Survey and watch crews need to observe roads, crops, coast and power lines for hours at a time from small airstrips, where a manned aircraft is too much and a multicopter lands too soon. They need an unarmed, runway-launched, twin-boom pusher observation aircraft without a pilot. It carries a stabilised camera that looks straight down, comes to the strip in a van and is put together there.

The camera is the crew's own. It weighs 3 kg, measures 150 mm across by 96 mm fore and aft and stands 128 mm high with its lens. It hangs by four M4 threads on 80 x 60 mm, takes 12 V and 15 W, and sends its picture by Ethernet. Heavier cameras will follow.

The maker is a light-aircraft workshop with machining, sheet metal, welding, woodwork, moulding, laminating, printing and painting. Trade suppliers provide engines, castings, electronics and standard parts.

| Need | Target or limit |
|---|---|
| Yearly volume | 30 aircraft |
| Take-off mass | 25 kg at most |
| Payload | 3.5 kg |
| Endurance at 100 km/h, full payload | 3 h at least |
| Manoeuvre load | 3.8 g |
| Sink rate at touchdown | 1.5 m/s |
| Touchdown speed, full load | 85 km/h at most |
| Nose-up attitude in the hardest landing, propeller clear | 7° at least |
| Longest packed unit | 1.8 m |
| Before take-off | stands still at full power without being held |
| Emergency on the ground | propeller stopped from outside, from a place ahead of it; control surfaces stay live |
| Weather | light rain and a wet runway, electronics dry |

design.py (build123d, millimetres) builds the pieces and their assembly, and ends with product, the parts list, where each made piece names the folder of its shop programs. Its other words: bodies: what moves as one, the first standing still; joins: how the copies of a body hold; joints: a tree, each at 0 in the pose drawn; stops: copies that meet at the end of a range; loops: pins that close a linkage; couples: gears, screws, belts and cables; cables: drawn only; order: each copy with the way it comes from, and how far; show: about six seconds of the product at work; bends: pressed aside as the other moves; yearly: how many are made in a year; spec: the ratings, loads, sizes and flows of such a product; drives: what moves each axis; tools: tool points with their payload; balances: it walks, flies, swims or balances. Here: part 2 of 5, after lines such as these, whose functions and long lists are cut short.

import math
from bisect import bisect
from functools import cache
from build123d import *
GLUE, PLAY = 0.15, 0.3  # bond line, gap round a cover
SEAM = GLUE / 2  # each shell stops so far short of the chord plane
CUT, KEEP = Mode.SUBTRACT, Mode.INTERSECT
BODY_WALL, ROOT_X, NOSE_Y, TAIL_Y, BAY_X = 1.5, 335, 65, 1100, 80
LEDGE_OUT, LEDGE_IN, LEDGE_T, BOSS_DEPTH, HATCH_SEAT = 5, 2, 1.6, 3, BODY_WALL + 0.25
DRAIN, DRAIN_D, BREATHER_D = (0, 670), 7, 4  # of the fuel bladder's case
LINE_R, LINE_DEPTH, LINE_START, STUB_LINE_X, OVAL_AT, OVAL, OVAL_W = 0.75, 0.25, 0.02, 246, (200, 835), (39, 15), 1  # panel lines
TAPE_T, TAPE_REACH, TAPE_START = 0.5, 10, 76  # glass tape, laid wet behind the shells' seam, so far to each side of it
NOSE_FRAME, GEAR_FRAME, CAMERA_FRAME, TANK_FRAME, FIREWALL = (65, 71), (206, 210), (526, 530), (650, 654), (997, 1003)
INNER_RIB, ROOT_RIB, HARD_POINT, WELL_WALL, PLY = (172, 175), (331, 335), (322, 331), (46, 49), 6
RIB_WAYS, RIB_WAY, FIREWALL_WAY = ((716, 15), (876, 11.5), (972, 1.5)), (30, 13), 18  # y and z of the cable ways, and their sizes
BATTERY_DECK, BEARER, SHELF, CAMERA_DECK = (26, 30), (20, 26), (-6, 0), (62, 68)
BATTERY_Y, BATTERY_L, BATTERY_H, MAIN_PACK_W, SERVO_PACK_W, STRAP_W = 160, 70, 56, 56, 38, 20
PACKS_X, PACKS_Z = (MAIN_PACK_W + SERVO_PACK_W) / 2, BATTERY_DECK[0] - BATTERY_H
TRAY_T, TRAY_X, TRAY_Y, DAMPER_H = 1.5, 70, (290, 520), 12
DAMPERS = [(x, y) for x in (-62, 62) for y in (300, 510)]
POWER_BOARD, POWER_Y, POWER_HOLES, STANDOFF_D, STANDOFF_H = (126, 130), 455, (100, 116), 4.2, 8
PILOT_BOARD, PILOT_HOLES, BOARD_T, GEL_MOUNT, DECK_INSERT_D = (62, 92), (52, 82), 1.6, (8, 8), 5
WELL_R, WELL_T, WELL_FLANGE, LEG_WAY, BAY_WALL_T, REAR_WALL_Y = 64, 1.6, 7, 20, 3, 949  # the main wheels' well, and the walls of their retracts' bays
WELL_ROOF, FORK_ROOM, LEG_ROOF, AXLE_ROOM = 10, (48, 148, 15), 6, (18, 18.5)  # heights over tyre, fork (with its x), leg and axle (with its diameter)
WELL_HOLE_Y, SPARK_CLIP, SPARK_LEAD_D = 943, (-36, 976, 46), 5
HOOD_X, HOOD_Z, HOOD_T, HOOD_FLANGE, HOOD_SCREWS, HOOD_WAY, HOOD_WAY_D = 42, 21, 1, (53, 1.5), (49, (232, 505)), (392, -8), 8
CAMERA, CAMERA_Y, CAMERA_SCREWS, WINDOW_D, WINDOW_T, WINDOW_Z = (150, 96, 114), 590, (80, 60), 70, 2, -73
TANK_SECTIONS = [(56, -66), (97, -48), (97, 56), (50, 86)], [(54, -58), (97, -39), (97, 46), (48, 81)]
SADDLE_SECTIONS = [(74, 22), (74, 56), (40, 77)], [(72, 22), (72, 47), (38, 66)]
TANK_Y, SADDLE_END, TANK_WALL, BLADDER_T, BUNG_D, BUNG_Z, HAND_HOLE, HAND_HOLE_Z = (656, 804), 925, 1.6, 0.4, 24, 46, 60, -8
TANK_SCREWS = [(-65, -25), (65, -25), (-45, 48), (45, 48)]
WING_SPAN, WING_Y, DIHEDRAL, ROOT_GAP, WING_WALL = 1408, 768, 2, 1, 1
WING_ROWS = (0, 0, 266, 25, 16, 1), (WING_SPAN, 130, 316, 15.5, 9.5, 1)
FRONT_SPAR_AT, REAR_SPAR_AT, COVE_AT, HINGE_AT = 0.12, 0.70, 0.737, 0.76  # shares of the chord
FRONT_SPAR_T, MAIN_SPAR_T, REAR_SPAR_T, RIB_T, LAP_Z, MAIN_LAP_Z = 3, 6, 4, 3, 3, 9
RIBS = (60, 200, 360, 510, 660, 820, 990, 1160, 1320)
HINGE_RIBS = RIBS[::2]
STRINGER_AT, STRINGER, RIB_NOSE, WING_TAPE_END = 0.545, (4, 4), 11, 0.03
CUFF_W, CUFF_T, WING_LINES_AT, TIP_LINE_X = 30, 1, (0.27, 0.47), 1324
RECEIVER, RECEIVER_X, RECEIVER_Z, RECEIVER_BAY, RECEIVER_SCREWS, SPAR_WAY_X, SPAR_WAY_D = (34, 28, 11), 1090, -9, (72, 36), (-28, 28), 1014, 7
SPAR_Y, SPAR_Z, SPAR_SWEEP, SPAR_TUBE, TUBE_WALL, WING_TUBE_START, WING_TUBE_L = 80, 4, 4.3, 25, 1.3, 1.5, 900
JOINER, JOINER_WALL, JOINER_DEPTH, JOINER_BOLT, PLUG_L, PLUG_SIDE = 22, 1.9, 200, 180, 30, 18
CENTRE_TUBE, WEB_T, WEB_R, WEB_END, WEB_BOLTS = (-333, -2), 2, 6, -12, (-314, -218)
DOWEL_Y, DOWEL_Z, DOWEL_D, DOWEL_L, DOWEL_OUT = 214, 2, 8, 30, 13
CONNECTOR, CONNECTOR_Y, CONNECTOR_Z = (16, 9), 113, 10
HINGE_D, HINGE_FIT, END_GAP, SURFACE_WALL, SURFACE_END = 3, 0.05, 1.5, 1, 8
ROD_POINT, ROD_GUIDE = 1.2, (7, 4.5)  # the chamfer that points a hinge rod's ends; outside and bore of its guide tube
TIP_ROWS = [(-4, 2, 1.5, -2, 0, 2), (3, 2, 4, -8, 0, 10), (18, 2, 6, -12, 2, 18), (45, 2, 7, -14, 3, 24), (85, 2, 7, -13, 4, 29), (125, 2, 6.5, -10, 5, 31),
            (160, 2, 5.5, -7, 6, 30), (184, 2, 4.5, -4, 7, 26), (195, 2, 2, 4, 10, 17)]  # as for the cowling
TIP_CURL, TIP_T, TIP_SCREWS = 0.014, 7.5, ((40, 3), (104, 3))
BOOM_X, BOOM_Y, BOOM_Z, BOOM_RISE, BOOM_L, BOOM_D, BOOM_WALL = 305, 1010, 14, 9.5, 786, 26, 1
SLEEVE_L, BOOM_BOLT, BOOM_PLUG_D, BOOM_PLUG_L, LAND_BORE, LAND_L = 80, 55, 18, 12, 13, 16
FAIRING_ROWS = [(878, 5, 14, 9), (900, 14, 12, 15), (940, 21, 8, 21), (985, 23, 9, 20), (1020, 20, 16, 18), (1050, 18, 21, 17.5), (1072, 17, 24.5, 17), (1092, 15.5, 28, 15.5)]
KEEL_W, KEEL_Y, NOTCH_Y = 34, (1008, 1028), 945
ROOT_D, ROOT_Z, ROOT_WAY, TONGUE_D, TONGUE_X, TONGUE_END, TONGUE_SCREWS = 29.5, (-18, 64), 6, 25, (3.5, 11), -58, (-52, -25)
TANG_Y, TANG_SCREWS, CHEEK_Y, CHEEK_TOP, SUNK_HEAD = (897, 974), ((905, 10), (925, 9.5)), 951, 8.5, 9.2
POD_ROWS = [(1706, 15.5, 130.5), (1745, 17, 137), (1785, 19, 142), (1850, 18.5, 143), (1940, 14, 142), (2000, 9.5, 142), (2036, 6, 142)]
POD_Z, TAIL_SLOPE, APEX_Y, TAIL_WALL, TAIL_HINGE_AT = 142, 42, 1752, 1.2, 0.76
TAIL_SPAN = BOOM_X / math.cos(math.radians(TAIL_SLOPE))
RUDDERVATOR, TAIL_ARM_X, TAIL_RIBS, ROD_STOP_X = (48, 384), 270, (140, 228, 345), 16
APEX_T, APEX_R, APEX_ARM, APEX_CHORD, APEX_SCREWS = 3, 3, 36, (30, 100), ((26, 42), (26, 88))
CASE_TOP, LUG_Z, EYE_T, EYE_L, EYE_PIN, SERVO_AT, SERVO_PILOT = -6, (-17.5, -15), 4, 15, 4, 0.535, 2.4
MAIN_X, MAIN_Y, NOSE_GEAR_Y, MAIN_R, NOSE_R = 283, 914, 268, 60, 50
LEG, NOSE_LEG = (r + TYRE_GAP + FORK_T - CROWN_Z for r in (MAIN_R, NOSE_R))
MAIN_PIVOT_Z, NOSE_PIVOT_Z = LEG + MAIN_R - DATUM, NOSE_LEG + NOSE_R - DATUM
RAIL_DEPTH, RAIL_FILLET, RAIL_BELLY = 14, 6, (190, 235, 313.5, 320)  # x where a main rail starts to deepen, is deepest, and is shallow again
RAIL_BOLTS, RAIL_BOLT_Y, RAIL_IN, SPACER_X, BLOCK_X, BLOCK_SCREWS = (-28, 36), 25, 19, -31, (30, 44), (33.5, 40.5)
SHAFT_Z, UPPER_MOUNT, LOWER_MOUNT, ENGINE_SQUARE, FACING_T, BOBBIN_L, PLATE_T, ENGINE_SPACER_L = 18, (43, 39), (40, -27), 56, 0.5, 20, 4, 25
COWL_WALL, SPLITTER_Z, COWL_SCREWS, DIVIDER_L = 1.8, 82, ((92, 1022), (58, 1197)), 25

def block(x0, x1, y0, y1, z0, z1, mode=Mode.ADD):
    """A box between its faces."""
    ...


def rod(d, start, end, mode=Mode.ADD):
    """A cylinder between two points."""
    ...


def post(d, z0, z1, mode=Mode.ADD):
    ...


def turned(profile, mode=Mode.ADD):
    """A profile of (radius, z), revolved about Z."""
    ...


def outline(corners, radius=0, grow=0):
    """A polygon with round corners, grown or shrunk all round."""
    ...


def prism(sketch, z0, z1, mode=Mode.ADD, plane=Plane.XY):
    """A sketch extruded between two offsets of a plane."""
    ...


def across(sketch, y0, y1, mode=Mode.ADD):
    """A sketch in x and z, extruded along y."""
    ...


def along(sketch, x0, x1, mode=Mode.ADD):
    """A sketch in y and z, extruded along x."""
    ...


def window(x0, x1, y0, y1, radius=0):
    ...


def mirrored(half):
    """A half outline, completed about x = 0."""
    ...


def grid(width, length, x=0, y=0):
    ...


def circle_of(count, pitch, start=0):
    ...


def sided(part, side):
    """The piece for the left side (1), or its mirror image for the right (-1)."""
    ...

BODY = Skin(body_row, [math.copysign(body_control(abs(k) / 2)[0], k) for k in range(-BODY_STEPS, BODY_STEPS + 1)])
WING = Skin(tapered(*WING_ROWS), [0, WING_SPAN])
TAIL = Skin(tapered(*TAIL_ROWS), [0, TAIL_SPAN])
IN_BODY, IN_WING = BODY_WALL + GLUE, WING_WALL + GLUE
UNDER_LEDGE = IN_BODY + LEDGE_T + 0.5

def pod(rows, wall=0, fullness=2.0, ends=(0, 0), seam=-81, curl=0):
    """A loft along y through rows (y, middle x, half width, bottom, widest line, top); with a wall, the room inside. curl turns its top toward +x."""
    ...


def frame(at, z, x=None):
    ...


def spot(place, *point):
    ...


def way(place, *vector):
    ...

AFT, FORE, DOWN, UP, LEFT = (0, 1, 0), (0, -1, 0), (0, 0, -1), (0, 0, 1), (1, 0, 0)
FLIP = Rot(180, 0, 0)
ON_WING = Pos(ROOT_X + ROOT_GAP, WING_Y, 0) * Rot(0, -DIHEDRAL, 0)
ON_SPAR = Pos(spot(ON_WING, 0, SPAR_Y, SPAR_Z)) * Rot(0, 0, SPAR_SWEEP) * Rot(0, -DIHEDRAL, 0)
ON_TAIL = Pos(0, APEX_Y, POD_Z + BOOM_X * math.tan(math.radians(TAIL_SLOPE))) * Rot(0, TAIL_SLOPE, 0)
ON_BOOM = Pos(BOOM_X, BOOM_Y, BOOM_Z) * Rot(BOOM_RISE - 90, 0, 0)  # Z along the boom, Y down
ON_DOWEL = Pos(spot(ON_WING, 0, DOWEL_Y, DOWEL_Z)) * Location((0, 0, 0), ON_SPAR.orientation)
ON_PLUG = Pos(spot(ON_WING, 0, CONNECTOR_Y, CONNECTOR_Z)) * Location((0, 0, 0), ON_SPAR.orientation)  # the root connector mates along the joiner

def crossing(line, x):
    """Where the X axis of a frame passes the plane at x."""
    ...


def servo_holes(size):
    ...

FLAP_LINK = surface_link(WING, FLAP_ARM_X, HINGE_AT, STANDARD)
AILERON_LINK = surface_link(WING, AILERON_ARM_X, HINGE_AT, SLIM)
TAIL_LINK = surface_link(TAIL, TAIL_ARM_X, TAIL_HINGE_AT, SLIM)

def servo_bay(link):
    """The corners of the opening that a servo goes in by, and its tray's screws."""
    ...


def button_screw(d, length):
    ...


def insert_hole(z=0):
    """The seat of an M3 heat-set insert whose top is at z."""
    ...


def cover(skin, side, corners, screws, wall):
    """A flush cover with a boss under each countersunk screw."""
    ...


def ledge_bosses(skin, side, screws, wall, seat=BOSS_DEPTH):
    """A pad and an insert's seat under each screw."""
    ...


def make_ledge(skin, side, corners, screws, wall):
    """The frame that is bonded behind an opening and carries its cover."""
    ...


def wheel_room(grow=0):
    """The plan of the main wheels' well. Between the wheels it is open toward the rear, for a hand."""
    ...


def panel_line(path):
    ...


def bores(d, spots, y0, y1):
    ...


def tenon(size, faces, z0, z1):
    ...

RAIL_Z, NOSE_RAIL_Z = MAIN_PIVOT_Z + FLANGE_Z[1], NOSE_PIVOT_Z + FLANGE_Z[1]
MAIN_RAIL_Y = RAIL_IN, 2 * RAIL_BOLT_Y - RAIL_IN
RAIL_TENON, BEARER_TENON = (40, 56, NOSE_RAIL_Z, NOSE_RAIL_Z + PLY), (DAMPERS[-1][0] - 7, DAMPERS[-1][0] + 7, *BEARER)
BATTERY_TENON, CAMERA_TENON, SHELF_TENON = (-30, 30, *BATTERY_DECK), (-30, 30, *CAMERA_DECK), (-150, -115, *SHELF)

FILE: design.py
MOUNT_HOLES, ENGINE_HOLES = mirrored([LOWER_MOUNT, UPPER_MOUNT]), grid(ENGINE_SQUARE, ENGINE_SQUARE, 0, SHAFT_Z)
FIREWALL_WAYS = [(-14, 14), (0, BUNG_Z - 4), (14, 14), (0, -8)]  # fuel hose, spark-plug lead, generator lead, and the Hall sensor's and throttle's leads


def make_firewall():
    with BuildPart() as part:
        across(BODY.hoop(FIREWALL, IN_BODY, INNER_RIB[0]), *FIREWALL)
        bores(5.5, MOUNT_HOLES, *FIREWALL)
        bores(FIREWALL_WAY, FIREWALL_WAYS, *FIREWALL)
    return part.part


def make_firewall_facing():
    faces = FIREWALL[1], FIREWALL[1] + FACING_T
    with BuildPart() as part:
        across(BODY.hoop(faces, IN_BODY + 0.5, BAY_X - 2), *faces)
        bores(5.5, MOUNT_HOLES, *faces)
        bores(FIREWALL_WAY, FIREWALL_WAYS, *faces)
    return part.part


def make_grommet(length, width, grip, wall):
    """For a round or oval hole in a panel from z = 0 to grip."""
    with BuildPart() as part:
        for grow, z0, z1, mode in ((1.5, -1, 0, Mode.ADD), (0, 0, grip, Mode.ADD), (1.5, grip, grip + 1, Mode.ADD), (-wall, -1, grip + 1, CUT)):
            with BuildSketch(Plane.XY.offset(z0)):
                SlotOverall(length + 2 * grow, width + 2 * grow) if length > width else Circle(width / 2 + grow)
            extrude(amount=z1 - z0, mode=mode)
    return part.part


def rail_mortises(faces, play):
    for side in (-1, 1):
        block(*faces, MAIN_Y + side * (MAIN_RAIL_Y[0] - play), MAIN_Y + side * (MAIN_RAIL_Y[1] + play), RAIL_Z - play / 2, RAIL_Z + PLY + play / 2, CUT)


def spar_hole(faces, width, top, bottom, line=ON_SPAR):
    """The hole by which a swept, rising tube passes a rib."""
    a, b = (crossing(line, x) for x in faces)
    along(window(a.Y - width / 2 - 0.1, b.Y + width / 2 + 0.1, min(a.Z, b.Z) - bottom - 0.1, max(a.Z, b.Z) + top + 0.1), *faces, CUT)


def plug_hole(faces, line):
    spar_hole(faces, CONNECTOR[0], CONNECTOR[1] / 2, CONNECTOR[1] / 2, line)


def dowel_hole(faces, line=ON_DOWEL):
    a, b = (crossing(line, x) for x in faces)
    with BuildSketch() as hole:
        with Locations(((a.Y + b.Y) / 2, (a.Z + b.Z) / 2)):
            SlotCenterToCenter(b.Y - a.Y, DOWEL_D + 0.15 + abs(b.Z - a.Z))
    along(hole.sketch, *faces, CUT)


def make_inner_rib():
    """Brings the loads of a main leg and a boom forward to the spar box."""
    with BuildPart() as part:
        along(BODY.rib(INNER_RIB, TANK_FRAME[1], 1030, IN_BODY), *INNER_RIB)
        for y0, y1 in ((703, 806), (866, 875.5), (937, 947)):
            edge = [(y, BODY.least([(x, y) for x in INNER_RIB], 1, UNDER_LEDGE)) for y in (y0 + (y1 - y0) * k / 6 for k in range(7))]
            along(outline(edge + [(y1, 80), (y0, 80)]), *INNER_RIB, CUT)
        spar_hole(INNER_RIB, SPAR_TUBE + 2 * WEB_T + 0.2, 15, 60)
        along(window(MAIN_Y - 16, MAIN_Y + 16, -60, MAIN_PIVOT_Z + 14, 6), *INNER_RIB, CUT)
        along(window(740, 800, 4, 24, 8), *INNER_RIB, CUT)
        along(window(690, 800, -20, -9, 5), *INNER_RIB, CUT)
        with BuildSketch(Plane.YZ.offset(INNER_RIB[0])):
            with Locations(*RIB_WAYS):
                SlotOverall(*RIB_WAY)
        extrude(amount=INNER_RIB[1] - INNER_RIB[0], mode=CUT)
        rail_mortises(INNER_RIB, 0.15)
    return part.part


def sunk_seat():
    """For a countersunk M4 whose head's top is at z = 0."""
    turned([(0, -30), (2.1, -30), (2.1, 2.1 - SUNK_HEAD / 2), (SUNK_HEAD / 2, 0), (0, 0)], CUT)


TONGUE_SPOTS = [tuple(spot(ON_BOOM, 0, 0, z))[1:] for z in TONGUE_SCREWS]
RIB_SCREWS = [frame((ROOT_RIB[1], y, z), LEFT) for y, z in (*TANG_SCREWS, TONGUE_SPOTS[0])]
CHEEK_SCREW = frame((HARD_POINT[0], *TONGUE_SPOTS[1]), LEFT)
CHEEK_X, TANG_FLOOR = (BOOM_X + TONGUE_X[1], HARD_POINT[0]), RAIL_Z + PLY + PLAY


def make_root_rib(side):
    with BuildPart() as part:
        along(BODY.rib(ROOT_RIB, WING_Y + 4, 1014, IN_BODY), *ROOT_RIB)
        spar_hole(ROOT_RIB, SPAR_TUBE + 0.1, SPAR_TUBE / 2, SPAR_TUBE / 2)
        dowel_hole(ROOT_RIB)
        plug_hole(ROOT_RIB, ON_PLUG)
        along(window(790, 824, -5, 11, 7), *ROOT_RIB, CUT)
        rail_mortises(ROOT_RIB, 0.3)
        with Locations(RIB_SCREWS):
            sunk_seat()
    return sided(part.part, side)


def hard_point_outlines():
    """In y and z: the tang, which lies on the stub rib and reaches over the rear rail, and the cheek, which rises to the boom's root."""
    skin = lambda y, side: (y, BODY.least([(x, y) for x in (CHEEK_X[0], HARD_POINT[1])], side, IN_BODY + 0.3))
    boom = lambda height, z: tuple(spot(ON_BOOM, 0, -height, z))[1:]
    (front, rear), floor, end = TANG_Y, TANG_FLOOR, ROOT_Z[0] - PLAY
    with BuildSketch() as tang:
        Polygon((front, floor), (CHEEK_Y, floor), skin(CHEEK_Y, -1), skin(rear, -1), skin(rear, 1), skin(front, 1), align=None)
        fillet(tang.vertices().sort_by_distance((CHEEK_Y, floor))[0], 3.5)
    top = boom(CHEEK_TOP, TONGUE_END)[1]
    return tang.sketch, outline([skin(CHEEK_Y, -1), boom(-14.5, end), boom(CHEEK_TOP, end), (CHEEK_Y, top)])


def make_hard_point(side):
    """Brings a boom's 36 N m into the stub rib, by screws 54 apart."""
    tang, cheek = hard_point_outlines()
    with BuildPart() as part:
        along(tang, *HARD_POINT)
        along(cheek, *CHEEK_X)
        for (y, z), d in (*((at, 4) for at in TANG_SCREWS), (TONGUE_SPOTS[0], 4.2)):
            rod(d, (CHEEK_X[0], y, z), (HARD_POINT[1], y, z), CUT)  # M4 in the tang
        with Locations(CHEEK_SCREW):
            sunk_seat()
    return sided(part.part, side)


def make_bay_wall(side):
    """Closes the stub beside the engine, and bears the cowling's front screw."""
    faces, (x, y) = (BAY_X + 0.5, BAY_X + 19), COWL_SCREWS[0]
    with BuildPart() as part:
        block(*faces, FIREWALL[1], 1062, -40, 40)
        add(BODY.half(1, IN_BODY, 1), mode=KEEP)
        add(BODY.half(-1, IN_BODY, 2), mode=KEEP)
        rod(5, (x, y, -40), (x, y, 40), CUT)
        block(faces[0] + 2, faces[1], y + 8, 1070, -40, 40, CUT)
    return sided(part.part, side)


def rail_outline():
    """In x and z, from the underside: deepest at the retract's screws, and shallow where it enters the ribs."""
    x0, x1 = INNER_RIB[0], ROOT_RIB[1]
    with BuildSketch() as sketch:
        Polygon((x0, 0), (x1, 0), (x1, PLY), *zip(RAIL_BELLY[::-1], (PLY, RAIL_DEPTH, RAIL_DEPTH, PLY)), (x0, PLY), align=None)
        fillet([v for v in sketch.vertices() if round(v.X, 1) in RAIL_BELLY[::3]], RAIL_FILLET)
    return sketch.sketch


def make_main_rail():
    with BuildPart() as part:
        across(rail_outline(), *(y - RAIL_BOLT_Y for y in MAIN_RAIL_Y))
        with Locations([(MAIN_X - x, 0) for x in RAIL_BOLTS]):
            post(4, 0, RAIL_DEPTH, CUT)  # M4
    return part.part


def make_main_well():
    """Closes the belly round the main wheels and legs, from inner rib to inner rib, and carries the skin across their opening. A post on it holds the spark-plug lead."""
    end, (x0, x1, fork_roof), (dome, dome_roof), (x, y, z) = INNER_RIB[0] - GLUE, FORK_ROOM, AXLE_ROOM, SPARK_CLIP

    def rooms(grow, mode):
        faces = MAIN_Y - LEG_WAY - grow, MAIN_Y + LEG_WAY + grow
        prism(wheel_room(grow), -80, WELL_ROOF + grow, mode)
        block(-end, end, *faces, -80, LEG_ROOF + grow, mode)
        for side in (-1, 1):
            block(side * (x0 - grow), side * (x1 + grow), *faces, -80, fork_roof + grow, mode)
            with Locations((side * (MAIN_X - LEG), MAIN_Y)):
                post(dome + 2 * grow, -80, dome_roof + grow, mode)

    with BuildPart() as part:
        prism(wheel_room(WELL_T + WELL_FLANGE), -80, 0)
        block(-end, end, *(MAIN_Y + k * (LEG_WAY + WELL_T + WELL_FLANGE) for k in (-1, 1)), -80, 0)
        add(BODY.half(-1, IN_BODY + WELL_T, 2), mode=CUT)
        rooms(WELL_T, Mode.ADD)
        add(BODY.half(-1, IN_BODY, 1), mode=KEEP)
        along(outline([(y - 14, WELL_ROOF), (y + 3, WELL_ROOF), (y + 3, z - 12), (y + 5, z - 9), (y + 5, z), (y - 5, z), (y - 5, z - 9)]), x - 3, x + 3)
        rooms(0, CUT)
        rod(SPARK_LEAD_D + 0.4, (x - 3, y, z), (x + 3, y, z), CUT)
        block(x - 1.6, x + 1.6, y - 8, y + 8, z - 7, z - 5, CUT)  # for a cable tie
        with Locations((0, WELL_HOLE_Y)):
            post(HAND_HOLE, WELL_ROOF, WELL_ROOF + WELL_T, CUT)  # a hand reaches the tank's bung through it
    return part.part


def make_well_plug():
    with BuildPart() as part:
        post(HAND_HOLE + 4, -1.2, 0)
        post(HAND_HOLE, 0, WELL_T)
        post(HAND_HOLE + 3, WELL_T, WELL_T + 1)
    return part.part


def retract_wall_frame(end):
    """The front (-1) wall of a main retract's bay lies on the spar box, and the rear (1) one behind the rails. X runs outboard, Y through the wall."""
    return Pos(0, REAR_WALL_Y, 0) if end > 0 else web_layout(1)[0] * Pos(0, WEB_T + GLUE + BAY_WALL_T / 2, 0)


def make_retract_wall(end):
    """Stands from skin to skin and from the inner rib outward, and keeps the wheel's spray out of the stub."""
    place, faces = retract_wall_frame(end), (-BAY_WALL_T / 2, BAY_WALL_T / 2)
    reach = lambda x, y: (x - spot(place, 0, y, 0).X) / way(place, 1, 0, 0).X
    x0, x1 = reach(INNER_RIB[1] + 0.05, faces[1]), reach((HARD_POINT[0] if end > 0 else ROOT_RIB[0]) - GLUE, faces[0])
    xs = [x0 + (x1 - x0) * k / 12 for k in range(13)]
    with BuildPart() as part:
        across(BODY.between(*([(x, BODY.least([tuple(spot(place, x, y, 0))[:2] for y in faces], side, IN_BODY)) for x in xs] for side in (1, -1))), *faces)
    return part.part


def make_nose_rail():
    y0, y1 = GEAR_FRAME[1], CAMERA_FRAME[0]
    with BuildPart() as part:
        prism(outline([(RAIL_IN, y0), (60, y0), (60, y1), (RAIL_TENON[0], y1), (RAIL_TENON[0], 380), (RAIL_IN, 335)]), -PLY / 2, PLY / 2)
        for faces in (GEAR_FRAME, CAMERA_FRAME):
            tenon(RAIL_TENON, faces, -PLY / 2, PLY / 2)
        with Locations([(RAIL_BOLT_Y, NOSE_GEAR_Y + x) for x in RAIL_BOLTS]):
            post(4.5, -PLY, PLY, CUT)
        with Locations([(HOOD_SCREWS[0], y) for y in HOOD_SCREWS[1]]):
            post(2.1, -PLY, PLY, CUT)
    return part.part


HOOD_SPOTS = mirrored([(HOOD_SCREWS[0], y) for y in HOOD_SCREWS[1]])


def make_hood():
    """Closes the nose wheel's well from frame to frame, and keeps the wheel's spray from the boards."""
    ends, (half, thick), out = (GEAR_FRAME[1] + 0.2, CAMERA_FRAME[0] - 0.2), HOOD_FLANGE, HOOD_X + HOOD_T
    with BuildPart() as part:
        across(window(-out, out, -60, HOOD_Z + HOOD_T, 14 + HOOD_T), *ends)
        block(-half, half, *ends, NOSE_RAIL_Z + PLY, NOSE_RAIL_Z + PLY + thick)
        across(window(-HOOD_X, HOOD_X, -70, HOOD_Z, 14), *ends, CUT)
        block(-half, half, *ends, -70, NOSE_RAIL_Z + PLY, CUT)
        with Locations(HOOD_SPOTS):
            post(3.2, -30, 0, CUT)
        rod(HOOD_WAY_D, (0, *HOOD_WAY), (half, *HOOD_WAY), CUT)
    return part.part


def make_well_wall():
    """The side of the nose wheel's well, and the web under a nose rail."""
    y0, y1 = GEAR_FRAME[1], CAMERA_FRAME[0]
    floor = [(y, BODY.height(WELL_WALL[1], y, -1, IN_BODY)) for y in (y0 + (y1 - y0) * k / 10 for k in range(11))]
    with BuildPart() as part:
        along(outline(floor + [(y1, NOSE_RAIL_Z), (y0, NOSE_RAIL_Z)]), *WELL_WALL)
        rod(12, *((x, NOSE_GEAR_Y, NOSE_PIVOT_Z) for x in WELL_WALL), CUT)  # for the steering servo's lead
    return part.part


def make_bearer():
    with BuildPart() as part:
        block(-7, 7, GEAR_FRAME[0], CAMERA_FRAME[1], *BEARER)
        with Locations([(0, y) for _, y in DAMPERS[:2]]):
            post(3.4, *BEARER, CUT)
    return part.part


def make_battery_deck():
    """The packs are strapped under it, over their hatch."""
    with BuildPart() as part:
        prism(outline(mirrored([(20, NOSE_FRAME[1]), (57, 125), (57, GEAR_FRAME[0])])), *BATTERY_DECK)
        tenon(BATTERY_TENON, GEAR_FRAME, *BATTERY_DECK)
        for side in (-1, 1):
            block(side * (PACKS_X - 0.5), side * (PACKS_X + 3.5), BATTERY_Y - STRAP_W / 2 - 1, BATTERY_Y + STRAP_W / 2 + 1, *BATTERY_DECK, CUT)
        with Locations((0, 102)):
            post(30, *BATTERY_DECK, CUT)
    return part.part


def make_shelf():
    """Carries the ignition module under the right front panel."""
    with BuildPart() as part:
        block(-INNER_RIB[0], -110, TANK_FRAME[1], 800, *SHELF)
        tenon(SHELF_TENON, TANK_FRAME, *SHELF)
        prism(window(-158, -124, 668, 724, 10), *SHELF, CUT)
    return part.part


def make_camera_deck():
    """The camera hangs under it, and the flight controller stands on it."""
    with BuildPart() as part:
        block(-55, 55, CAMERA_FRAME[1], TANK_FRAME[0], *CAMERA_DECK)
        for faces in (CAMERA_FRAME, TANK_FRAME):
            tenon(CAMERA_TENON, faces, *CAMERA_DECK)
        with Locations(grid(*CAMERA_SCREWS, 0, CAMERA_Y)):
            post(4.5, *CAMERA_DECK, CUT)
        with Locations(grid(*PILOT_HOLES, 0, CAMERA_Y)):
            post(DECK_INSERT_D, *CAMERA_DECK, CUT)
        prism(window(-18, 18, CAMERA_Y - 32, CAMERA_Y + 32, 12), *CAMERA_DECK, CUT)
    return part.part


def make_tray():
    with BuildPart() as part:
        prism(window(-TRAY_X, TRAY_X, *TRAY_Y, 5), 0, TRAY_T)
        with Locations(DAMPERS):
            post(3.4, 0, TRAY_T, CUT)
        with Locations(grid(*POWER_HOLES, 0, POWER_Y)):
            post(STANDOFF_D, 0, TRAY_T, CUT)  # self-clinching M3 standoffs
        prism(window(-46, 46, POWER_Y - 50, POWER_Y + 50, 12), 0, TRAY_T, CUT)
    return part.part


# ---------------------------------------------------------------- spar box

def square_tube(size, wall, x0, x1):
    block(x0, x1, -size / 2, size / 2, -size / 2, size / 2)
    block(x0, x1, wall - size / 2, size / 2 - wall, wall - size / 2, size / 2 - wall, CUT)


def make_centre_tube():
    with BuildPart() as part:
        square_tube(SPAR_TUBE, TUBE_WALL, *CENTRE_TUBE)
        for x, d in (*((x, 5.5) for x in WEB_BOLTS), (-JOINER_BOLT, 5.5)):
            rod(d, (x, -20, 0), (x, 20, 0), CUT)
    return part.part


def web_layout(face):
    """One arm of the front (-1) or rear (1) web: its frame at the bend, with X outboard and the sheet on +Y, its outline and its holes."""
    near = (SPAR_TUBE / 2 + WEB_T / 2) * face
    root = crossing(ON_SPAR * Pos(0, near - WEB_T / 2, 0), 0)
    arm = Pos(root.X, root.Y, 0) * Rot(0, 0, SPAR_SWEEP)
    flat = lambda x, z: tuple(spot(arm.inverse() * ON_SPAR, x, 0, z))[::2]
    top, end = flat(CENTRE_TUBE[0], 14)[1], flat(WEB_END, 0)[0]
    corners = [(0, top), (10, top), (end, flat(WEB_END, 14)[1]), (end, flat(WEB_END, -14)[1]), (150, -24), (40, -48), (0, -48)]
    return arm, corners, [flat(x, 0) for x in (*WEB_BOLTS, -JOINER_BOLT)]


def make_spar_web(face):
    arm, corners, holes = web_layout(face)
    with BuildPart() as part:
        with Locations(arm):
            across(outline([(x or -1, z) for x, z in corners]), 0, WEB_T)
            bores(5.5, holes, 0, WEB_T)
        split(bisect_by=Plane.YZ)
        mirror(about=Plane.YZ)
        ridge = lambda: part.edges().filter_by(Axis.Z).filter_by_position(Axis.X, -0.1, 0.1).sort_by(Axis.Y)
        fillet(ridge()[0], WEB_R + WEB_T)
        fillet(ridge()[-1], WEB_R)
    return part.part


def make_joiner():
    with BuildPart() as part:
        square_tube(JOINER, JOINER_WALL, -JOINER_DEPTH, JOINER_DEPTH)
        rod(5.5, (-JOINER_BOLT, -20, 0), (-JOINER_BOLT, 20, 0), CUT)
        rod(6.6, (JOINER_BOLT, 0, -20), (JOINER_BOLT, 0, 20), CUT)
    return part.part


def make_joiner_plug():
    with BuildPart() as part:
        Box(PLUG_L, PLUG_SIDE, PLUG_SIDE)
        Hole(3)  # M6
    return part.part


# ---------------------------------------------------------------- equipment

ON_BUNG, ON_HAND_HOLE = frame((0, SADDLE_END, BUNG_Z), AFT, LEFT), frame((0, TANK_Y[0], HAND_HOLE_Z), FORE)
TANK_BOSSES, TANK_BOSS, NECK_L = [frame((x, TANK_FRAME[1], z), FORE) for x, z in TANK_SCREWS], (11, 10), 8


def tank_shape(wall):
    """The room that lies a wall's thickness inside the tank's outside."""
    taper = lambda sections, radius, *ys: Solid.make_loft([Plane.XZ.offset(-y) * outline(mirrored(s), radius, -wall).wire() for s, y in zip(sections, ys)], ruled=True)
    with BuildPart() as solid:
        add(taper(TANK_SECTIONS, 14, TANK_Y[0] + wall, TANK_Y[1] - wall))
        add(taper(SADDLE_SECTIONS, 8, TANK_Y[1] - 20, SADDLE_END - wall))
    return solid.part

def make_tank():
    """The fuel bladder's case, as near the balance point as spar and wheels allow. The bladder comes out by the hand hole and the belly hatch.
    The case breathes through its roof, and a leak drains out under the belly."""
    with BuildPart() as part:
        add(tank_shape(0))
        with Locations(DRAIN):
            post(DRAIN_D, round(BODY.height(*DRAIN, -1)) - 3, 0)
            post(BREATHER_D, -150, 150, CUT)
        add(tank_shape(TANK_WALL), mode=CUT)
        with Locations(TANK_BOSSES):
            post(TANK_BOSS[0], -TANK_BOSS[1], 0)
            insert_hole()
        spar = crossing(ON_SPAR, 34)
        for side in (-1, 1):
            block(side * 30, side * 34, spar.Y - 8, spar.Y + 8, spar.Z + SPAR_TUBE / 2 + 0.1, SADDLE_SECTIONS[0][0][1] + 1)
        with Locations(ON_BUNG):
            post(BUNG_D + 6, -1, NECK_L)
            post(BUNG_D + 2 * BLADDER_T, -5, NECK_L, CUT)
        with Locations(ON_HAND_HOLE):
            post(HAND_HOLE, -5, 0, CUT)
    return part.part


def make_bladder():
    """4.2 litres, as it lies in its case; the bung squeezes its neck. It has no vent, and folds as it empties.
    It is pumped empty of air and fuel through the filler, then given 3.9 litres at most by the pump's meter, which leaves 8 % for warming."""
    def filled(inset):
        with BuildPart() as solid:
            add(tank_shape(TANK_WALL + inset))
            with Locations(TANK_BOSSES):
                post(TANK_BOSS[0] + 2 * inset, -TANK_BOSS[1] - inset, 0, CUT)
            with Locations(ON_BUNG):
                post(BUNG_D + 2 * (BLADDER_T - inset), -5, NECK_L)
        return solid.part

    with BuildPart() as part:
        add(filled(0))
        add(filled(BLADDER_T), mode=CUT)
    return part.part


def make_hand_hole_plug():
    with BuildPart() as part:
        post(HAND_HOLE, -TANK_WALL, 0)
        post(HAND_HOLE + 6, 0, 1.2)
    return part.part


BUNG_TUBES = circle_of(2, 13, 90)  # feed below, fill above


def make_bung():
    with BuildPart() as part:
        turned([(0, -2), (BUNG_D / 2, -2), (BUNG_D / 2, NECK_L), (14, NECK_L), (14, NECK_L + 2), (0, NECK_L + 2)])
        with Locations(BUNG_TUBES):
            post(4, -8, 18)
            post(3, -8, 18, CUT)
    return part.part


def make_box(width, length, height, radius=3):
    """The case of a bought unit, standing on z = 0."""
    with BuildPart() as part:
        prism(window(-width / 2, width / 2, -length / 2, length / 2, radius), 0, height)
        fillet(part.edges().group_by(Axis.Z)[-1], radius / 2)
    return part.part


def make_strap():
    z0, z1 = PACKS_Z, BATTERY_DECK[1]
    with BuildPart() as part:
        across(window(-PACKS_X - 1, PACKS_X + 1, z0 - 1, z1 + 1, 1), -STRAP_W / 2, STRAP_W / 2)
        across(window(-PACKS_X, PACKS_X, z0, z1), -STRAP_W, STRAP_W, CUT)
    return part.part


def make_camera():
    width, length, height = CAMERA
    with BuildPart() as part:
        prism(window(-width / 2, width / 2, -length / 2, length / 2, 14), -height, 0)
        fillet(part.edges().group_by(Axis.Z)[0], 6)
        turned([(0, -height), (31, -height), (31, -128), (27, -128), (26, -124), (0, -126)])
        with Locations(grid(*CAMERA_SCREWS)):
            post(4, -10, 0, CUT)
    return part.part


def make_damper():
    with BuildPart() as part:
        post(10, 0, DAMPER_H)
        post(3, -12, 0)
        post(3, DAMPER_H - 6, DAMPER_H, CUT)
    return part.part


def make_gel_mount():
    """Four of them carry the flight controller at about 30 Hz, a quarter of the engine's rate in flight."""
    d, high = GEL_MOUNT
    with BuildPart() as part:
        post(d, 0, high)
        post(3, -5, 0)
        post(3, high - 4, high, CUT)
    return part.part


def make_board(size, holes):
    with BuildPart() as part:
        with BuildSketch():
            RectangleRounded(*size, 3)
            with Locations(grid(*holes)):
                Circle(1.6, mode=CUT)
        extrude(amount=BOARD_T)
    return part.part


def make_power_board():
    return make_board(POWER_BOARD, POWER_HOLES)


def make_flight_controller():
    return make_board(PILOT_BOARD, PILOT_HOLES)


def make_connector():
    """One half of a wing's root plug, or a pack's socket; its face lies at x = 0."""
    with BuildPart() as part:
        block(-13, 0, -CONNECTOR[0] / 2, CONNECTOR[0] / 2, -CONNECTOR[1] / 2, CONNECTOR[1] / 2)
    return part.part


# ---------------------------------------------------------------- wings

SPAR_IN_WING, DOWEL_IN_WING, PLUG_IN_WING = (ON_WING.inverse() * line for line in (ON_SPAR, ON_DOWEL, ON_PLUG))
WING_ROOT_RIB, WING_TIP_RIB = (0, PLY), (WING_SPAN - PLY, WING_SPAN)
COVE = HINGE_RIBS[0] + RIB_T / 2, HINGE_RIBS[-1] - RIB_T / 2
SPARS = {"front": (lambda x: WING.chord(x, FRONT_SPAR_AT), FRONT_SPAR_T, LAP_Z),
         "main": (lambda x: crossing(SPAR_IN_WING * Pos(0, (SPAR_TUBE + MAIN_SPAR_T) / 2 + GLUE, 0), x).Y, MAIN_SPAR_T, MAIN_LAP_Z),
         "rear": (lambda x: WING.chord(x, REAR_SPAR_AT), REAR_SPAR_T, LAP_Z)}  # line, thickness, floor of the laps


ON_RECEIVER = Pos(RECEIVER_X, (SPARS["front"][0](RECEIVER_X) + SPARS["main"][0](RECEIVER_X) - (MAIN_SPAR_T - FRONT_SPAR_T) / 2) / 2, RECEIVER_Z) * Rot(0, 0, SPAR_SWEEP)


def receiver_bay():
    """The corners of the opening between front and main spar that the satellite receiver goes in by, and its tray's screws."""
    flat = lambda points: [tuple(spot(ON_RECEIVER, x, y, 0))[:2] for x, y in points]
    x, y = (size / 2 for size in RECEIVER_BAY)
    return flat([(-x, -y), (x, -y), (x, y), (-x, y)]), flat([(u, 0) for u in RECEIVER_SCREWS])


def skin_openings(hand, side):
    """What the router cuts out of a wing skin, drawn as for the left."""
    (x0, x1), edge = COVE, lambda x: WING.chord(x, COVE_AT)
    openings = [outline([(x0, edge(x0)), (x1, edge(x1)), (x1, WING.chord(x1, 1.08)), (x0, WING.chord(x0, 1.08))], 2.5)]
    if side < 0:
        with BuildSketch() as bolt:
            with Locations(tuple(spot(SPAR_IN_WING, JOINER_BOLT, 0, 0))[:2]):
                Circle(7)
        openings += [bolt.sketch, *(outline(servo_bay(link)[0], 6) for link in (FLAP_LINK, AILERON_LINK))]
        openings += [outline(receiver_bay()[0], 6)] if hand > 0 else []
    return openings


def wing_lines():
    """The upper skin's panel lines: two along the span, and one across at the aileron's end."""
    ends = lambda share: (WING.point(x, math.sqrt(share), 1, LINE_DEPTH - LINE_R) for x in (CUFF_W, TIP_LINE_X - 2 * LINE_R))
    return [*(Edge.make_line(*ends(share)) for share in WING_LINES_AT), WING.chordwise_line(TIP_LINE_X)]


def make_wing_skin(hand, side):
    with BuildPart() as part:
        add(WING.half(side))
        block(-10, WING_SPAN + 10, -10, 400, side * SEAM, side * 50, KEEP)
        add(WING.half(side, WING_WALL, 1), mode=CUT)
        for path in wing_lines() if side > 0 else ():
            panel_line(path)
        for opening in skin_openings(hand, side):
            prism(opening, -50, 50, CUT)
    return sided(part.part, hand)


def make_wing_tape(side):
    """Laps both skins behind the leading edge, from root rib to tip rib."""
    with BuildPart() as part:
        add(WING.nose([WING_ROOT_RIB[1] + 1, WING_TIP_RIB[0] - 1], lambda x, face: math.sqrt(WING_TAPE_END), IN_WING, IN_WING + TAPE_T))
    return sided(part.part, side)


def make_cuff(side):
    """The raised band round a wing's root."""
    with BuildPart() as part:
        add(WING.whole(0, CUFF_W, -GLUE - CUFF_T, 1.015))
        add(WING.whole(-1, CUFF_W + 1, -GLUE, 1.009), mode=CUT)
    return sided(part.part, side)


# name: skin, and the ribs between whose outer faces it runs
STRINGERS = {"Upper": (1, None, None), "Inner": (-1, None, RIBS[1]), "Middle": (-1, RIBS[2], RIBS[4]), "Outer": (-1, RIBS[5], None)}


def stringer_face(x, side):
    """The middle of a stringer's face on the skin."""
    y = WING.chord(x, STRINGER_AT)
    return Vector(x, y, WING.least([(x, y + k * STRINGER[0] / 2) for k in (-1, 1)], side, IN_WING))


def stringer_line(name):
    """A stringer's frame, with X along it and Z into the wing, and its length."""
    side, first, last = STRINGERS[name]
    a, b = (stringer_face(x, side) for x in (first - RIB_T / 2 if first else WING_ROOT_RIB[1] + 0.5, last + RIB_T / 2 if last else WING_TIP_RIB[0] - 0.5))
    run = (b - a).normalized()
    return frame(a, run.cross(Vector(AFT)) * -side, run), round((b - a).length)


def make_stringer(name):
    width, depth = STRINGER
    with BuildPart() as part:
        block(0, stringer_line(name)[1], -width / 2, width / 2, 0, depth)
    return part.part


def spar_frame(name):
    line = SPARS[name][0]
    return Pos(0, line(0), 0) * Rot(0, 0, math.degrees(math.atan2(line(WING_SPAN) - line(0), WING_SPAN)))


def make_spar(name):
    """A tapered web between root and tip rib, with a half lap at each rib."""
    (_, thick, lap), place = SPARS[name], spar_frame(name)
    slant = way(place, 1, 0, 0)
    skew = thick / 2 * slant.Y + 0.05
    x0, x1 = WING_ROOT_RIB[1] / slant.X + skew, WING_TIP_RIB[0] / slant.X - skew
    z = lambda x, side: WING.least([tuple(spot(place, x, k * thick / 2, 0))[:2] for k in (-1, 0, 1)], side, IN_WING)
    xs = [x0 + (x1 - x0) * k / 4 for k in range(5)] if name == "main" else [x0, x1]
    with BuildPart() as part:
        across(outline([(x, z(x, -1)) for x in xs] + [(x, z(x, 1)) for x in xs[::-1]]), -thick / 2, thick / 2)
        with Locations([(x / slant.X, 0) for x in RIBS]):
            block(-RIB_T / 2 - skew - 0.05, RIB_T / 2 + skew + 0.05, -thick, thick, lap, 50, CUT)
        if name == "main":
            x = SPAR_WAY_X / slant.X
            bores(SPAR_WAY_D, [(x, round((z(x, 1) + z(x, -1)) / 2))], -thick, thick)  # for the satellite receiver's lead
    return part.part


def rib_outline(faces, end, nose=3):
    along(WING.rib(faces, WING.chord(faces[1], 0) + nose, end, IN_WING), *faces)


def rib_window(faces, y0, y1, margin):
    top, bottom = (WING.least([(faces[1], y0), (faces[1], y1)], side, margin) for side in (1, -1))
    along(window(y0, y1, bottom, top, min(top - bottom, y1 - y0) / 2 - 0.5), *faces, CUT)


def hinge_bore(thickness):
    """Reamed. The rod passes a rib aslant, and bears on both edges of the hole."""
    return round(HINGE_D + HINGE_FIT + 0.05 * thickness, 2)


def hinge_hole(faces):
    at = WING.hinge(sum(faces) / 2, HINGE_AT)[0]
    rod(hinge_bore(faces[1] - faces[0]), (faces[0], at.Y, at.Z), (faces[1], at.Y, at.Z), CUT)


def make_rib(number):
    """The first and last close the fixed trailing edge; every other one carries the hinge rod."""
    x = RIBS[number - 1]
    faces, (hinge, half) = (x - RIB_T / 2, x + RIB_T / 2), WING.hinge(x, HINGE_AT)
    with BuildPart() as part:
        rib_outline(faces, WING.chord(x, 0.92 if x in (RIBS[0], RIBS[-1]) else COVE_AT) if x in HINGE_RIBS else SPARS["rear"][0](x) + REAR_SPAR_T / 2, RIB_NOSE)
        if x in HINGE_RIBS[1:-1]:
            lug = half - 1.8
            along(window(hinge.Y - 9, hinge.Y + lug, hinge.Z - lug, hinge.Z + lug, lug - 2), *faces)
        if x in HINGE_RIBS:
            hinge_hole(faces)
        for line, thick, lap in SPARS.values():
            block(*faces, line(faces[0]) - thick / 2 - 0.1, line(faces[1]) + thick / 2 + 0.1, -50, lap + 0.1, CUT)
        if x < WING_TUBE_L:
            spar_hole(faces, SPAR_TUBE + 0.1, SPAR_TUBE / 2, SPAR_TUBE / 2, SPAR_IN_WING)
        else:
            rib_window(faces, WING.chord(x, 0.17), WING.chord(x, 0.32), 6)
        rib_window(faces, SPARS["main"][0](x) + 8, WING.chord(x, 0.51), 5.5)
        for side in (-1, 1):
            _, y, z = stringer_face(x, side)
            block(*faces, y - STRINGER[0] / 2 - 0.2, y + STRINGER[0] / 2 + 0.2, z - side * (STRINGER[1] + 0.1), side * 50, CUT)
    return part.part


def make_wing_root_rib():
    faces = WING_ROOT_RIB
    with BuildPart() as part:
        rib_outline(faces, WING.chord(0, 0.93))
        spar_hole(faces, SPAR_TUBE + 0.1, SPAR_TUBE / 2, SPAR_TUBE / 2, SPAR_IN_WING)
        dowel_hole(faces, DOWEL_IN_WING)
        plug_hole(faces, PLUG_IN_WING)
        rib_window(faces, 130, 174, 6)
    return part.part


def make_tip_rib():
    with BuildPart() as part:
        rib_outline(WING_TIP_RIB, WING.chord(WING_SPAN, 0.88))
        hinge_hole(WING_TIP_RIB)
        for y, z in TIP_SCREWS:
            rod(2.1, (WING_TIP_RIB[0], WING_ROWS[1][1] + y, z), (WING_SPAN, WING_ROWS[1][1] + y, z), CUT)
    return part.part


def make_wing_tube():
    with BuildPart() as part:
        square_tube(SPAR_TUBE, TUBE_WALL, WING_TUBE_START, WING_TUBE_L)
        rod(6.6, (JOINER_BOLT, 0, -20), (JOINER_BOLT, 0, 20), CUT)
    return part.part


def make_tip_plate(side):
    with BuildPart() as part:
        add(pod(TIP_ROWS, curl=TIP_CURL))
        split(bisect_by=Plane.YZ)
        with Locations([frame((TIP_T, y, z), LEFT) for y, z in TIP_SCREWS]):
            turned([(0, -TIP_T), (1.7, -TIP_T), (1.7, -1.6), (3.3, 0), (3.3, 4), (0, 4)], CUT)
    return sided(part.part, side)


WING_ROD = WING_ROOT_RIB[1] + 0.2, WING_SPAN - 0.2
TAIL_ROD = ROD_STOP_X + 1.3, RUDDERVATOR[1] + 12
ROD_STOP = TAIL.hinge_frame(ROD_STOP_X, TAIL_HINGE_AT) * Pos(0, 0, -5.3) * FLIP  # a screw across the hole keeps the rod in


def rod_length(skin, ends, share):
    return round((skin.hinge(ends[1], share)[0] - skin.hinge(ends[0], share)[0]).length, 1)


def make_hinge_rod(length):
    """Pointed at both ends, so that either may go first: from a wing's tip, or from the tail's apex."""
    with BuildPart() as part:
        rod(HINGE_D, (0, 0, 0), (length, 0, 0))
        chamfer(part.edges().filter_by(GeomType.CIRCLE), ROD_POINT)
    return part.part


ROD_GUIDE_X = RIBS[-1] + RIB_T / 2 + GLUE, WING_TIP_RIB[0] - GLUE


def make_rod_guide():
    """Leads the hinge rod through the closed trailing edge, from the tip rib into the first hinge's hole"""
    (outer, bore), (a, b) = ROD_GUIDE, (WING.hinge(x, HINGE_AT)[0] for x in ROD_GUIDE_X)
    length, mouth = (b - a).length, hinge_bore(RIB_T) / 2 + 0.1
    with BuildPart() as part:
        with Locations(frame((a.X, a.Y, 0), (b.X - a.X, b.Y - a.Y, 0))):
            turned([(mouth, -1), (outer / 2, -1), (outer / 2, length + 1), (bore / 2, length + 1), (bore / 2, 8), (mouth, 1)])
        block(*ROD_GUIDE_X, a.Y - outer, b.Y + outer, -outer, outer, KEEP)
    return part.part


# ---------------------------------------------------------------- control surfaces and servos

def wedge(skin, x0, x1, share, wall=0, end=1.0):
    """A control surface with a round nose about its hinge; with a wall, the room inside."""
    wires = []
    for x in (x0, x1):
        hinge, half = skin.hinge(x, share)
        top, bottom = ([Vector(skin.outside(x, math.sqrt(share + (end - share) * k / 2), side)) - Vector(0, 0, side * wall) for k in range(3)] for side in (1, -1))
        wires.append(Wire([Edge.make_three_point_arc(*top), Edge.make_line(top[2], bottom[2]), Edge.make_three_point_arc(*bottom[::-1]),
                           Edge.make_three_point_arc(bottom[0], hinge - Vector(0, half - wall, 0), top[0])]))
    return Solid.make_loft(wires, ruled=True)


def funnel(skin, x, share, toward):
    """On the wall at x, with its mouth toward the rod that comes from that way along the span: it leads the rod's point into the wall's hole."""
    half = skin.hinge(x, share)[1]
    with Locations(skin.hinge_frame(x, share) * frame((0, 0, 0), (toward, 0, 0), AFT)):
        turned([(1, -1), (half - 0.5, -1), (half - 0.5, half), (half - 1.4, half), (1, 0)])


def control_surface(skin, x0, x1, share, rod_from, link=None):
    """A hollow surface with solid ends, reamed, that run on the hinge rod, and a horn on a rib of its own. The rod comes from the high (1) or low (-1) end of x."""
    add(wedge(skin, x0, x1, share))
    horn = spot(link.at).X if link else None
    first, last = x0 + SURFACE_END, x1 - SURFACE_END
    for a, b in ((first, horn - 2), (horn + 9, last)) if link else ((first, last),):
        add(wedge(skin, a, b, share, SURFACE_WALL, 0.94), mode=CUT)
        funnel(skin, a if rod_from > 0 else b, share, rod_from)
    if link:
        with Locations(link.at):
            arm = link.size[-1]
            prism(outline([(1.5, 2), (1.5, 9), (-4.2, arm - 1), (3.5, arm + 2), (24, 2)]), -6, 0)
            with Locations((0, arm)):
                post(9, -6, 0)
                insert_hole()
    for place, d in ((share, HINGE_D + HINGE_FIT), (share + 0.07, 5)):
        rod(d, skin.hinge(x0 - 3, place)[0], skin.hinge(x1 + 3, place)[0], CUT)
    if link:
        rod(HINGE_D + 0.5, skin.hinge(horn - 3, share)[0], skin.hinge(horn + 10, share)[0], CUT)


def make_surface(bay, side):
    """Bays 1 and 2 are the flap's halves, 3 and 4 the aileron's; each pair is bonded behind its middle hinge."""
    x0, x1, clear = HINGE_RIBS[bay - 1], HINGE_RIBS[bay], RIB_T / 2 + END_GAP
    inner = bay % 2
    middle = x1 if inner else x0
    with BuildPart() as part:
        control_surface(WING, *((x0 + clear, x1 - 0.05) if inner else (x0 + 0.05, x1 - clear)), HINGE_AT, 1, {1: FLAP_LINK, 3: AILERON_LINK}.get(bay))
        hinge, half = WING.hinge(middle, HINGE_AT)
        block(middle - RIB_T / 2 - 0.5, middle + RIB_T / 2 + 0.5, hinge.Y - 20, hinge.Y + half + 2, -30, 30, CUT)
    return sided(part.part, side)


def make_ruddervator(side):
    with BuildPart() as part:
        control_surface(TAIL, RUDDERVATOR[0] + END_GAP, RUDDERVATOR[1] - END_GAP, TAIL_HINGE_AT, -1, TAIL_LINK)
    return sided(part.part, side)


def servo_posts(size, reach):
    """In a servo's own frame: a post behind each lug, between the two x of reach, with pilot holes for tapping screws."""
    length, width, _, shaft, pitch, _, _ = size
    middle = length / 2 - shaft
    for end in (-1, 1):
        block(*reach, middle + end * (length / 2 + 0.3), middle + end * (pitch / 2 + 3.5), LUG_Z[0] - 9, LUG_Z[0])
    with Locations(servo_holes(size)):
        post(SERVO_PILOT, LUG_Z[0] - 9, LUG_Z[0], CUT)


def make_servo_tray(skin, link, wall, side):
    """The flush cover under a surface's servo, which carries it"""
    corners, screws = servo_bay(link)
    with BuildPart() as posts:
        with Locations(link.case):
            servo_posts(link.size, (-25, link.size[1] / 2 - 1.5))
        add(skin.layer(corners, -1, wall / 2, 40), mode=KEEP)
    with BuildPart() as part:
        cover(skin, -1, corners, screws, wall)
        add(posts.part)
        with Locations(link.output):
            block(-15, 15, 0, 30, -4.5, 1.2, CUT)
    return sided(part.part, side)


def make_flap_tray(side):
    return make_servo_tray(WING, FLAP_LINK, WING_WALL, side)


def make_aileron_tray(side):
    return make_servo_tray(WING, AILERON_LINK, WING_WALL, side)


def make_tail_tray(side):
    return make_servo_tray(TAIL, TAIL_LINK, TAIL_WALL, side)


def make_flap_ledge(side):
    return sided(make_ledge(WING, -1, *servo_bay(FLAP_LINK), WING_WALL), side)


def make_aileron_ledge(side):
    return sided(make_ledge(WING, -1, *servo_bay(AILERON_LINK), WING_WALL), side)


def make_receiver_tray():
    """The flush cover under the satellite receiver, with a level pad for it"""
    corners, screws = receiver_bay()
    with BuildPart() as pad:
        with Locations(ON_RECEIVER):
            block(*(k * (size / 2 - 2) for size in RECEIVER[:2] for k in (-1, 1)), -10, 0)
        add(WING.layer(corners, -1, WING_WALL / 2, 10), mode=KEEP)
    with BuildPart() as part:
        cover(WING, -1, corners, screws, WING_WALL)
        add(pad.part)
    return part.part


def make_receiver_ledge():
    return make_ledge(WING, -1, *receiver_bay(), WING_WALL)


def make_servo_case(size):
    """The standard size is 40 x 20, with holes at 48 x 10."""
    length, width, height, shaft, pitch, _, _ = size
    with BuildPart() as part:
        prism(window(-width / 2, width / 2, -shaft, length - shaft, 1.5), CASE_TOP - height, CASE_TOP)
        middle = length / 2 - shaft
        prism(window(1 - width / 2, width / 2 - 1, middle - pitch / 2 - 3, middle + pitch / 2 + 3, 1.5), *LUG_Z)
        post(12, CASE_TOP, CASE_TOP + 1.2)
        post(6.05, CASE_TOP - 8, 0, CUT)
        with Locations(servo_holes(size)):
            post(3.2, *LUG_Z, CUT)
    return part.part


def make_servo_output(size):
    """The splined shaft with its arm."""
    arm = size[-1]
    with BuildPart() as part:
        with BuildSketch(Plane.XY.offset(-3)):
            Circle(5.5)
            with Locations((0, arm / 2)):
                SlotCenterToCenter(arm, 7, rotation=90)
            with Locations((0, arm)):
                Circle(1.5, mode=CUT)
        extrude(amount=3)
        post(6, CASE_TOP - 7.9, -3)
    return part.part


def make_eye():
    with BuildPart() as part:
        post(7, -EYE_T / 2, EYE_T / 2)
        block(-2.7, 2.7, 0, EYE_L, -EYE_T / 2, EYE_T / 2)
        post(EYE_PIN + 0.03, -EYE_T, EYE_T, CUT)
        rod(3, (0, 5, 0), (0, EYE_L, 0), CUT)
    return part.part


def make_link_screw():
    """Tightens on its shoulder, and leaves the eye free."""
    with BuildPart() as part:
        add(button_screw(3, 8))
        post(EYE_PIN, -EYE_T - 0.2, 0)
    return part.part


# ---------------------------------------------------------------- booms and tail

SLEEVE_D, SLEEVE_BORE, PLUG_SEAT = BOOM_D - 2 * BOOM_WALL - 0.15, 17, BOOM_PLUG_D + 0.1
SOCKET_SEAT = 16.5  # the flat under a boom bolt's head, from the boom's axis


def make_boom():
    with BuildPart() as part:
        post(BOOM_D, 0, BOOM_L)
        post(BOOM_D - 2 * BOOM_WALL, 0, BOOM_L, CUT)
        for z in (BOOM_BOLT, BOOM_L - BOOM_BOLT):
            rod(4.5, (0, 0, z), (0, BOOM_D, z), CUT)
    return part.part


SLEEVE_OUTSIDE = [(SLEEVE_D / 2 - 0.5, SLEEVE_L), (SLEEVE_D / 2, SLEEVE_L - 0.5), (SLEEVE_D / 2, 0)]


def make_sleeve():
    """Drilled from both ends, which leaves a thick land for the bolt's thread; the plug stops on a shoulder."""
    z0, z1, cone = BOOM_BOLT - LAND_L / 2, BOOM_BOLT + LAND_L / 2, 0.3 * (SLEEVE_BORE - LAND_BORE)
    wide, narrow = SLEEVE_BORE / 2, LAND_BORE / 2
    with BuildPart() as part:
        turned([*SLEEVE_OUTSIDE, (PLUG_SEAT / 2, 0), (PLUG_SEAT / 2, BOOM_PLUG_L), (wide, BOOM_PLUG_L), (wide, z0), (narrow, z0 + cone), (narrow, z1 - cone), (wide, z1), (wide, SLEEVE_L)])
        rod(4, (0, 0, BOOM_BOLT), (0, BOOM_D, BOOM_BOLT), CUT)  # M4
    return part.part


def boom_socket():
    """The bore for a boom's end, along +Z from its floor, with the seats of plug and bolt."""
    rod(10, (0, 10, BOOM_BOLT), (0, SOCKET_SEAT, BOOM_BOLT))
    rod(10, (0, SOCKET_SEAT, BOOM_BOLT), (0, 30, BOOM_BOLT), CUT)
    post(BOOM_D + 0.3, 0, SLEEVE_L + 20, CUT)
    post(BOOM_PLUG_D + 0.2, -BOOM_PLUG_L, 0, CUT)
    rod(4.5, (0, 0, BOOM_BOLT), (0, 30, BOOM_BOLT), CUT)


ROOT_BORE = BOOM_D + 0.1
ROOT_OUTSIDE = [(ROOT_D / 2 - 0.5, ROOT_Z[1]), (ROOT_D / 2, ROOT_Z[1] - 0.5), (ROOT_D / 2, ROOT_Z[0]), (TONGUE_D / 2, ROOT_Z[0]), (TONGUE_D / 2, TONGUE_END)]
ROOT_INSIDE = [(ROOT_BORE / 2 + 0.5, ROOT_Z[1]), (ROOT_BORE / 2, ROOT_Z[1] - 0.5), (ROOT_BORE / 2, 0), (PLUG_SEAT / 2, 0), (PLUG_SEAT / 2, -BOOM_PLUG_L)]


def make_boom_root():
    """The socket of a boom's front end. The tail's lead enters beside the tongue."""
    with BuildPart() as part:
        turned([*ROOT_OUTSIDE, (0, TONGUE_END), (0, -BOOM_PLUG_L), *ROOT_INSIDE[::-1]])
        for x0, x1 in ((-ROOT_D, TONGUE_X[0]), (TONGUE_X[1], ROOT_D)):
            block(x0, x1, -ROOT_D, ROOT_D, TONGUE_END, ROOT_Z[0], CUT)
        post(ROOT_WAY, ROOT_Z[0], 0, CUT)
        bores(4.2, [(0, BOOM_BOLT)], -ROOT_D, ROOT_D)
        for z in TONGUE_SCREWS:
            rod(4, (0, 0, z), (ROOT_D, 0, z), CUT)  # M4
    return part.part


def make_fairing(side):
    """Slides on over the boom's root; its keel closes the upper shell's notch at the trailing edge."""
    faces = BOOM_X - KEEL_W / 2, BOOM_X + KEEL_W / 2
    keel = [(y, BODY.least([(x, y) for x in faces], -1, IN_BODY)) for y in KEEL_Y] + [(KEEL_Y[1], 10), (KEEL_Y[0], 12)]
    with BuildPart() as part:
        add(pod([(y, BOOM_X, half, z - high, z, z + high) for y, half, z, high in FAIRING_ROWS]))
        add(BODY.half(1, -GLUE), mode=CUT)
        along(outline(keel), *faces)
        with Locations(ON_BOOM):
            post(ROOT_D + 2 * GLUE, -100, ROOT_Z[1] + GLUE, CUT)
            post(BOOM_D + 0.3, 0, SLEEVE_L + 20, CUT)
            block(0, CHEEK_X[1] - BOOM_X + PLAY, -CHEEK_TOP - PLAY, 20, -100, ROOT_Z[0], CUT)
            rod(9, (0, 0, BOOM_BOLT), (0, 30, BOOM_BOLT), CUT)
    return sided(part.part, side)


def tail_panel():
    """The left tail panel in its own frame, and the room inside it."""
    corners, screws = servo_bay(TAIL_LINK)
    with BuildPart() as room:
        add(TAIL.whole(APEX_ARM + 6, TAIL_SPAN - 5, TAIL_WALL, 0.68))
        with Locations([(x, 0) for x in TAIL_RIBS]):
            block(-0.6, 0.6, -50, 300, -30, 30, CUT)
        prism(outline([(x, TAIL.chord(x, 0.3) + k) for x, k in ((0, -0.8), (TAIL_SPAN, -0.8), (TAIL_SPAN, 0.8), (0, 0.8))]), -30, 30, CUT)
        for share in (0.17, 0.45):
            rod(11, TAIL.hinge(APEX_ARM + 10, share)[0], TAIL.hinge(TAIL_SPAN - 10, share)[0])
        for x in (100, 380):
            rod(10, TAIL.hinge(x, 0.25)[0], TAIL.hinge(x, 0.35)[0])
    with BuildPart() as ledge:
        add(TAIL.layer(corners, -1, TAIL_WALL / 2, TAIL_WALL + GLUE + LEDGE_T))
        prism(outline(corners, 6, LEDGE_OUT), -30, 30, KEEP)
    with BuildPart() as opening:
        add(TAIL.layer(corners, -1, -2, TAIL_WALL + GLUE))
        prism(outline(corners, 6), -30, 30, KEEP)
        prism(outline(corners, 6, -LEDGE_IN), -30, -3)
    with BuildPart() as bosses:
        ledge_bosses(TAIL, -1, screws, TAIL_WALL)
    with BuildPart() as part:
        add(TAIL.whole(-16, TAIL_SPAN))
        add(room.part, mode=CUT)
        add(ledge.part)
        add(opening.part, mode=CUT)
        add(bosses.part)
        (x0, x1), edge = RUDDERVATOR, lambda x: TAIL.chord(x, TAIL_HINGE_AT) - 5
        prism(outline([(x0, edge(x0)), (x1, edge(x1)), (x1, 300), (x0, 300)]), -30, 30, CUT)
        cove = [Wire.make_circle(half + 0.8, Plane(at, z_dir=LEFT, x_dir=AFT)) for at, half in (TAIL.hinge(x, TAIL_HINGE_AT) for x in RUDDERVATOR)]
        add(Solid.make_loft(cove, ruled=True), mode=CUT)
        y0, y1 = APEX_CHORD[0] - 0.15, APEX_CHORD[1] + 0.15
        block(-20, APEX_ARM + 0.5, y0, y1, -APEX_T / 2, APEX_T / 2 + 0.25, CUT)
        block(-20, 6, y0, y1, -5, 0, CUT)
        for x, y in APEX_SCREWS:
            rod(8, (x, y, -20), (x, y, -7.5), CUT)
            rod(3.4, (x, y, -20), (x, y, 6), CUT)
    return part.part, room.part


def make_tail_half(side):
    panel, room = tail_panel()
    rows = [(y, BOOM_X, r, z - r, z, z + r) for y, r, z in POD_ROWS]
    with BuildPart() as part:
        add(pod(rows))
        add(ON_TAIL * panel)
        split(bisect_by=Plane.YZ.offset(0.05))
        add(pod(rows[2:6], 2, ends=(16, -25)), mode=CUT)
        with Locations(ON_BOOM * Pos(0, 0, BOOM_L) * Rot(0, 180, 0)):
            boom_socket()
            post(10, -22, 0, CUT)
        with Locations(ON_TAIL):
            rod(10, TAIL.hinge(TAIL_SPAN - 30, 0.45)[0], TAIL.hinge(TAIL_SPAN - 4, 0.45)[0], CUT)
            rod(HINGE_D + 0.1, *(TAIL.hinge(x, TAIL_HINGE_AT)[0] for x in (-12, TAIL_ROD[1] + 0.1)), CUT)
        with Locations(ON_TAIL * ROD_STOP):
            post(4.8, 0, 3, CUT)
            post(1.8, -10.2, 0, CUT)
    return sided(part.part, side)
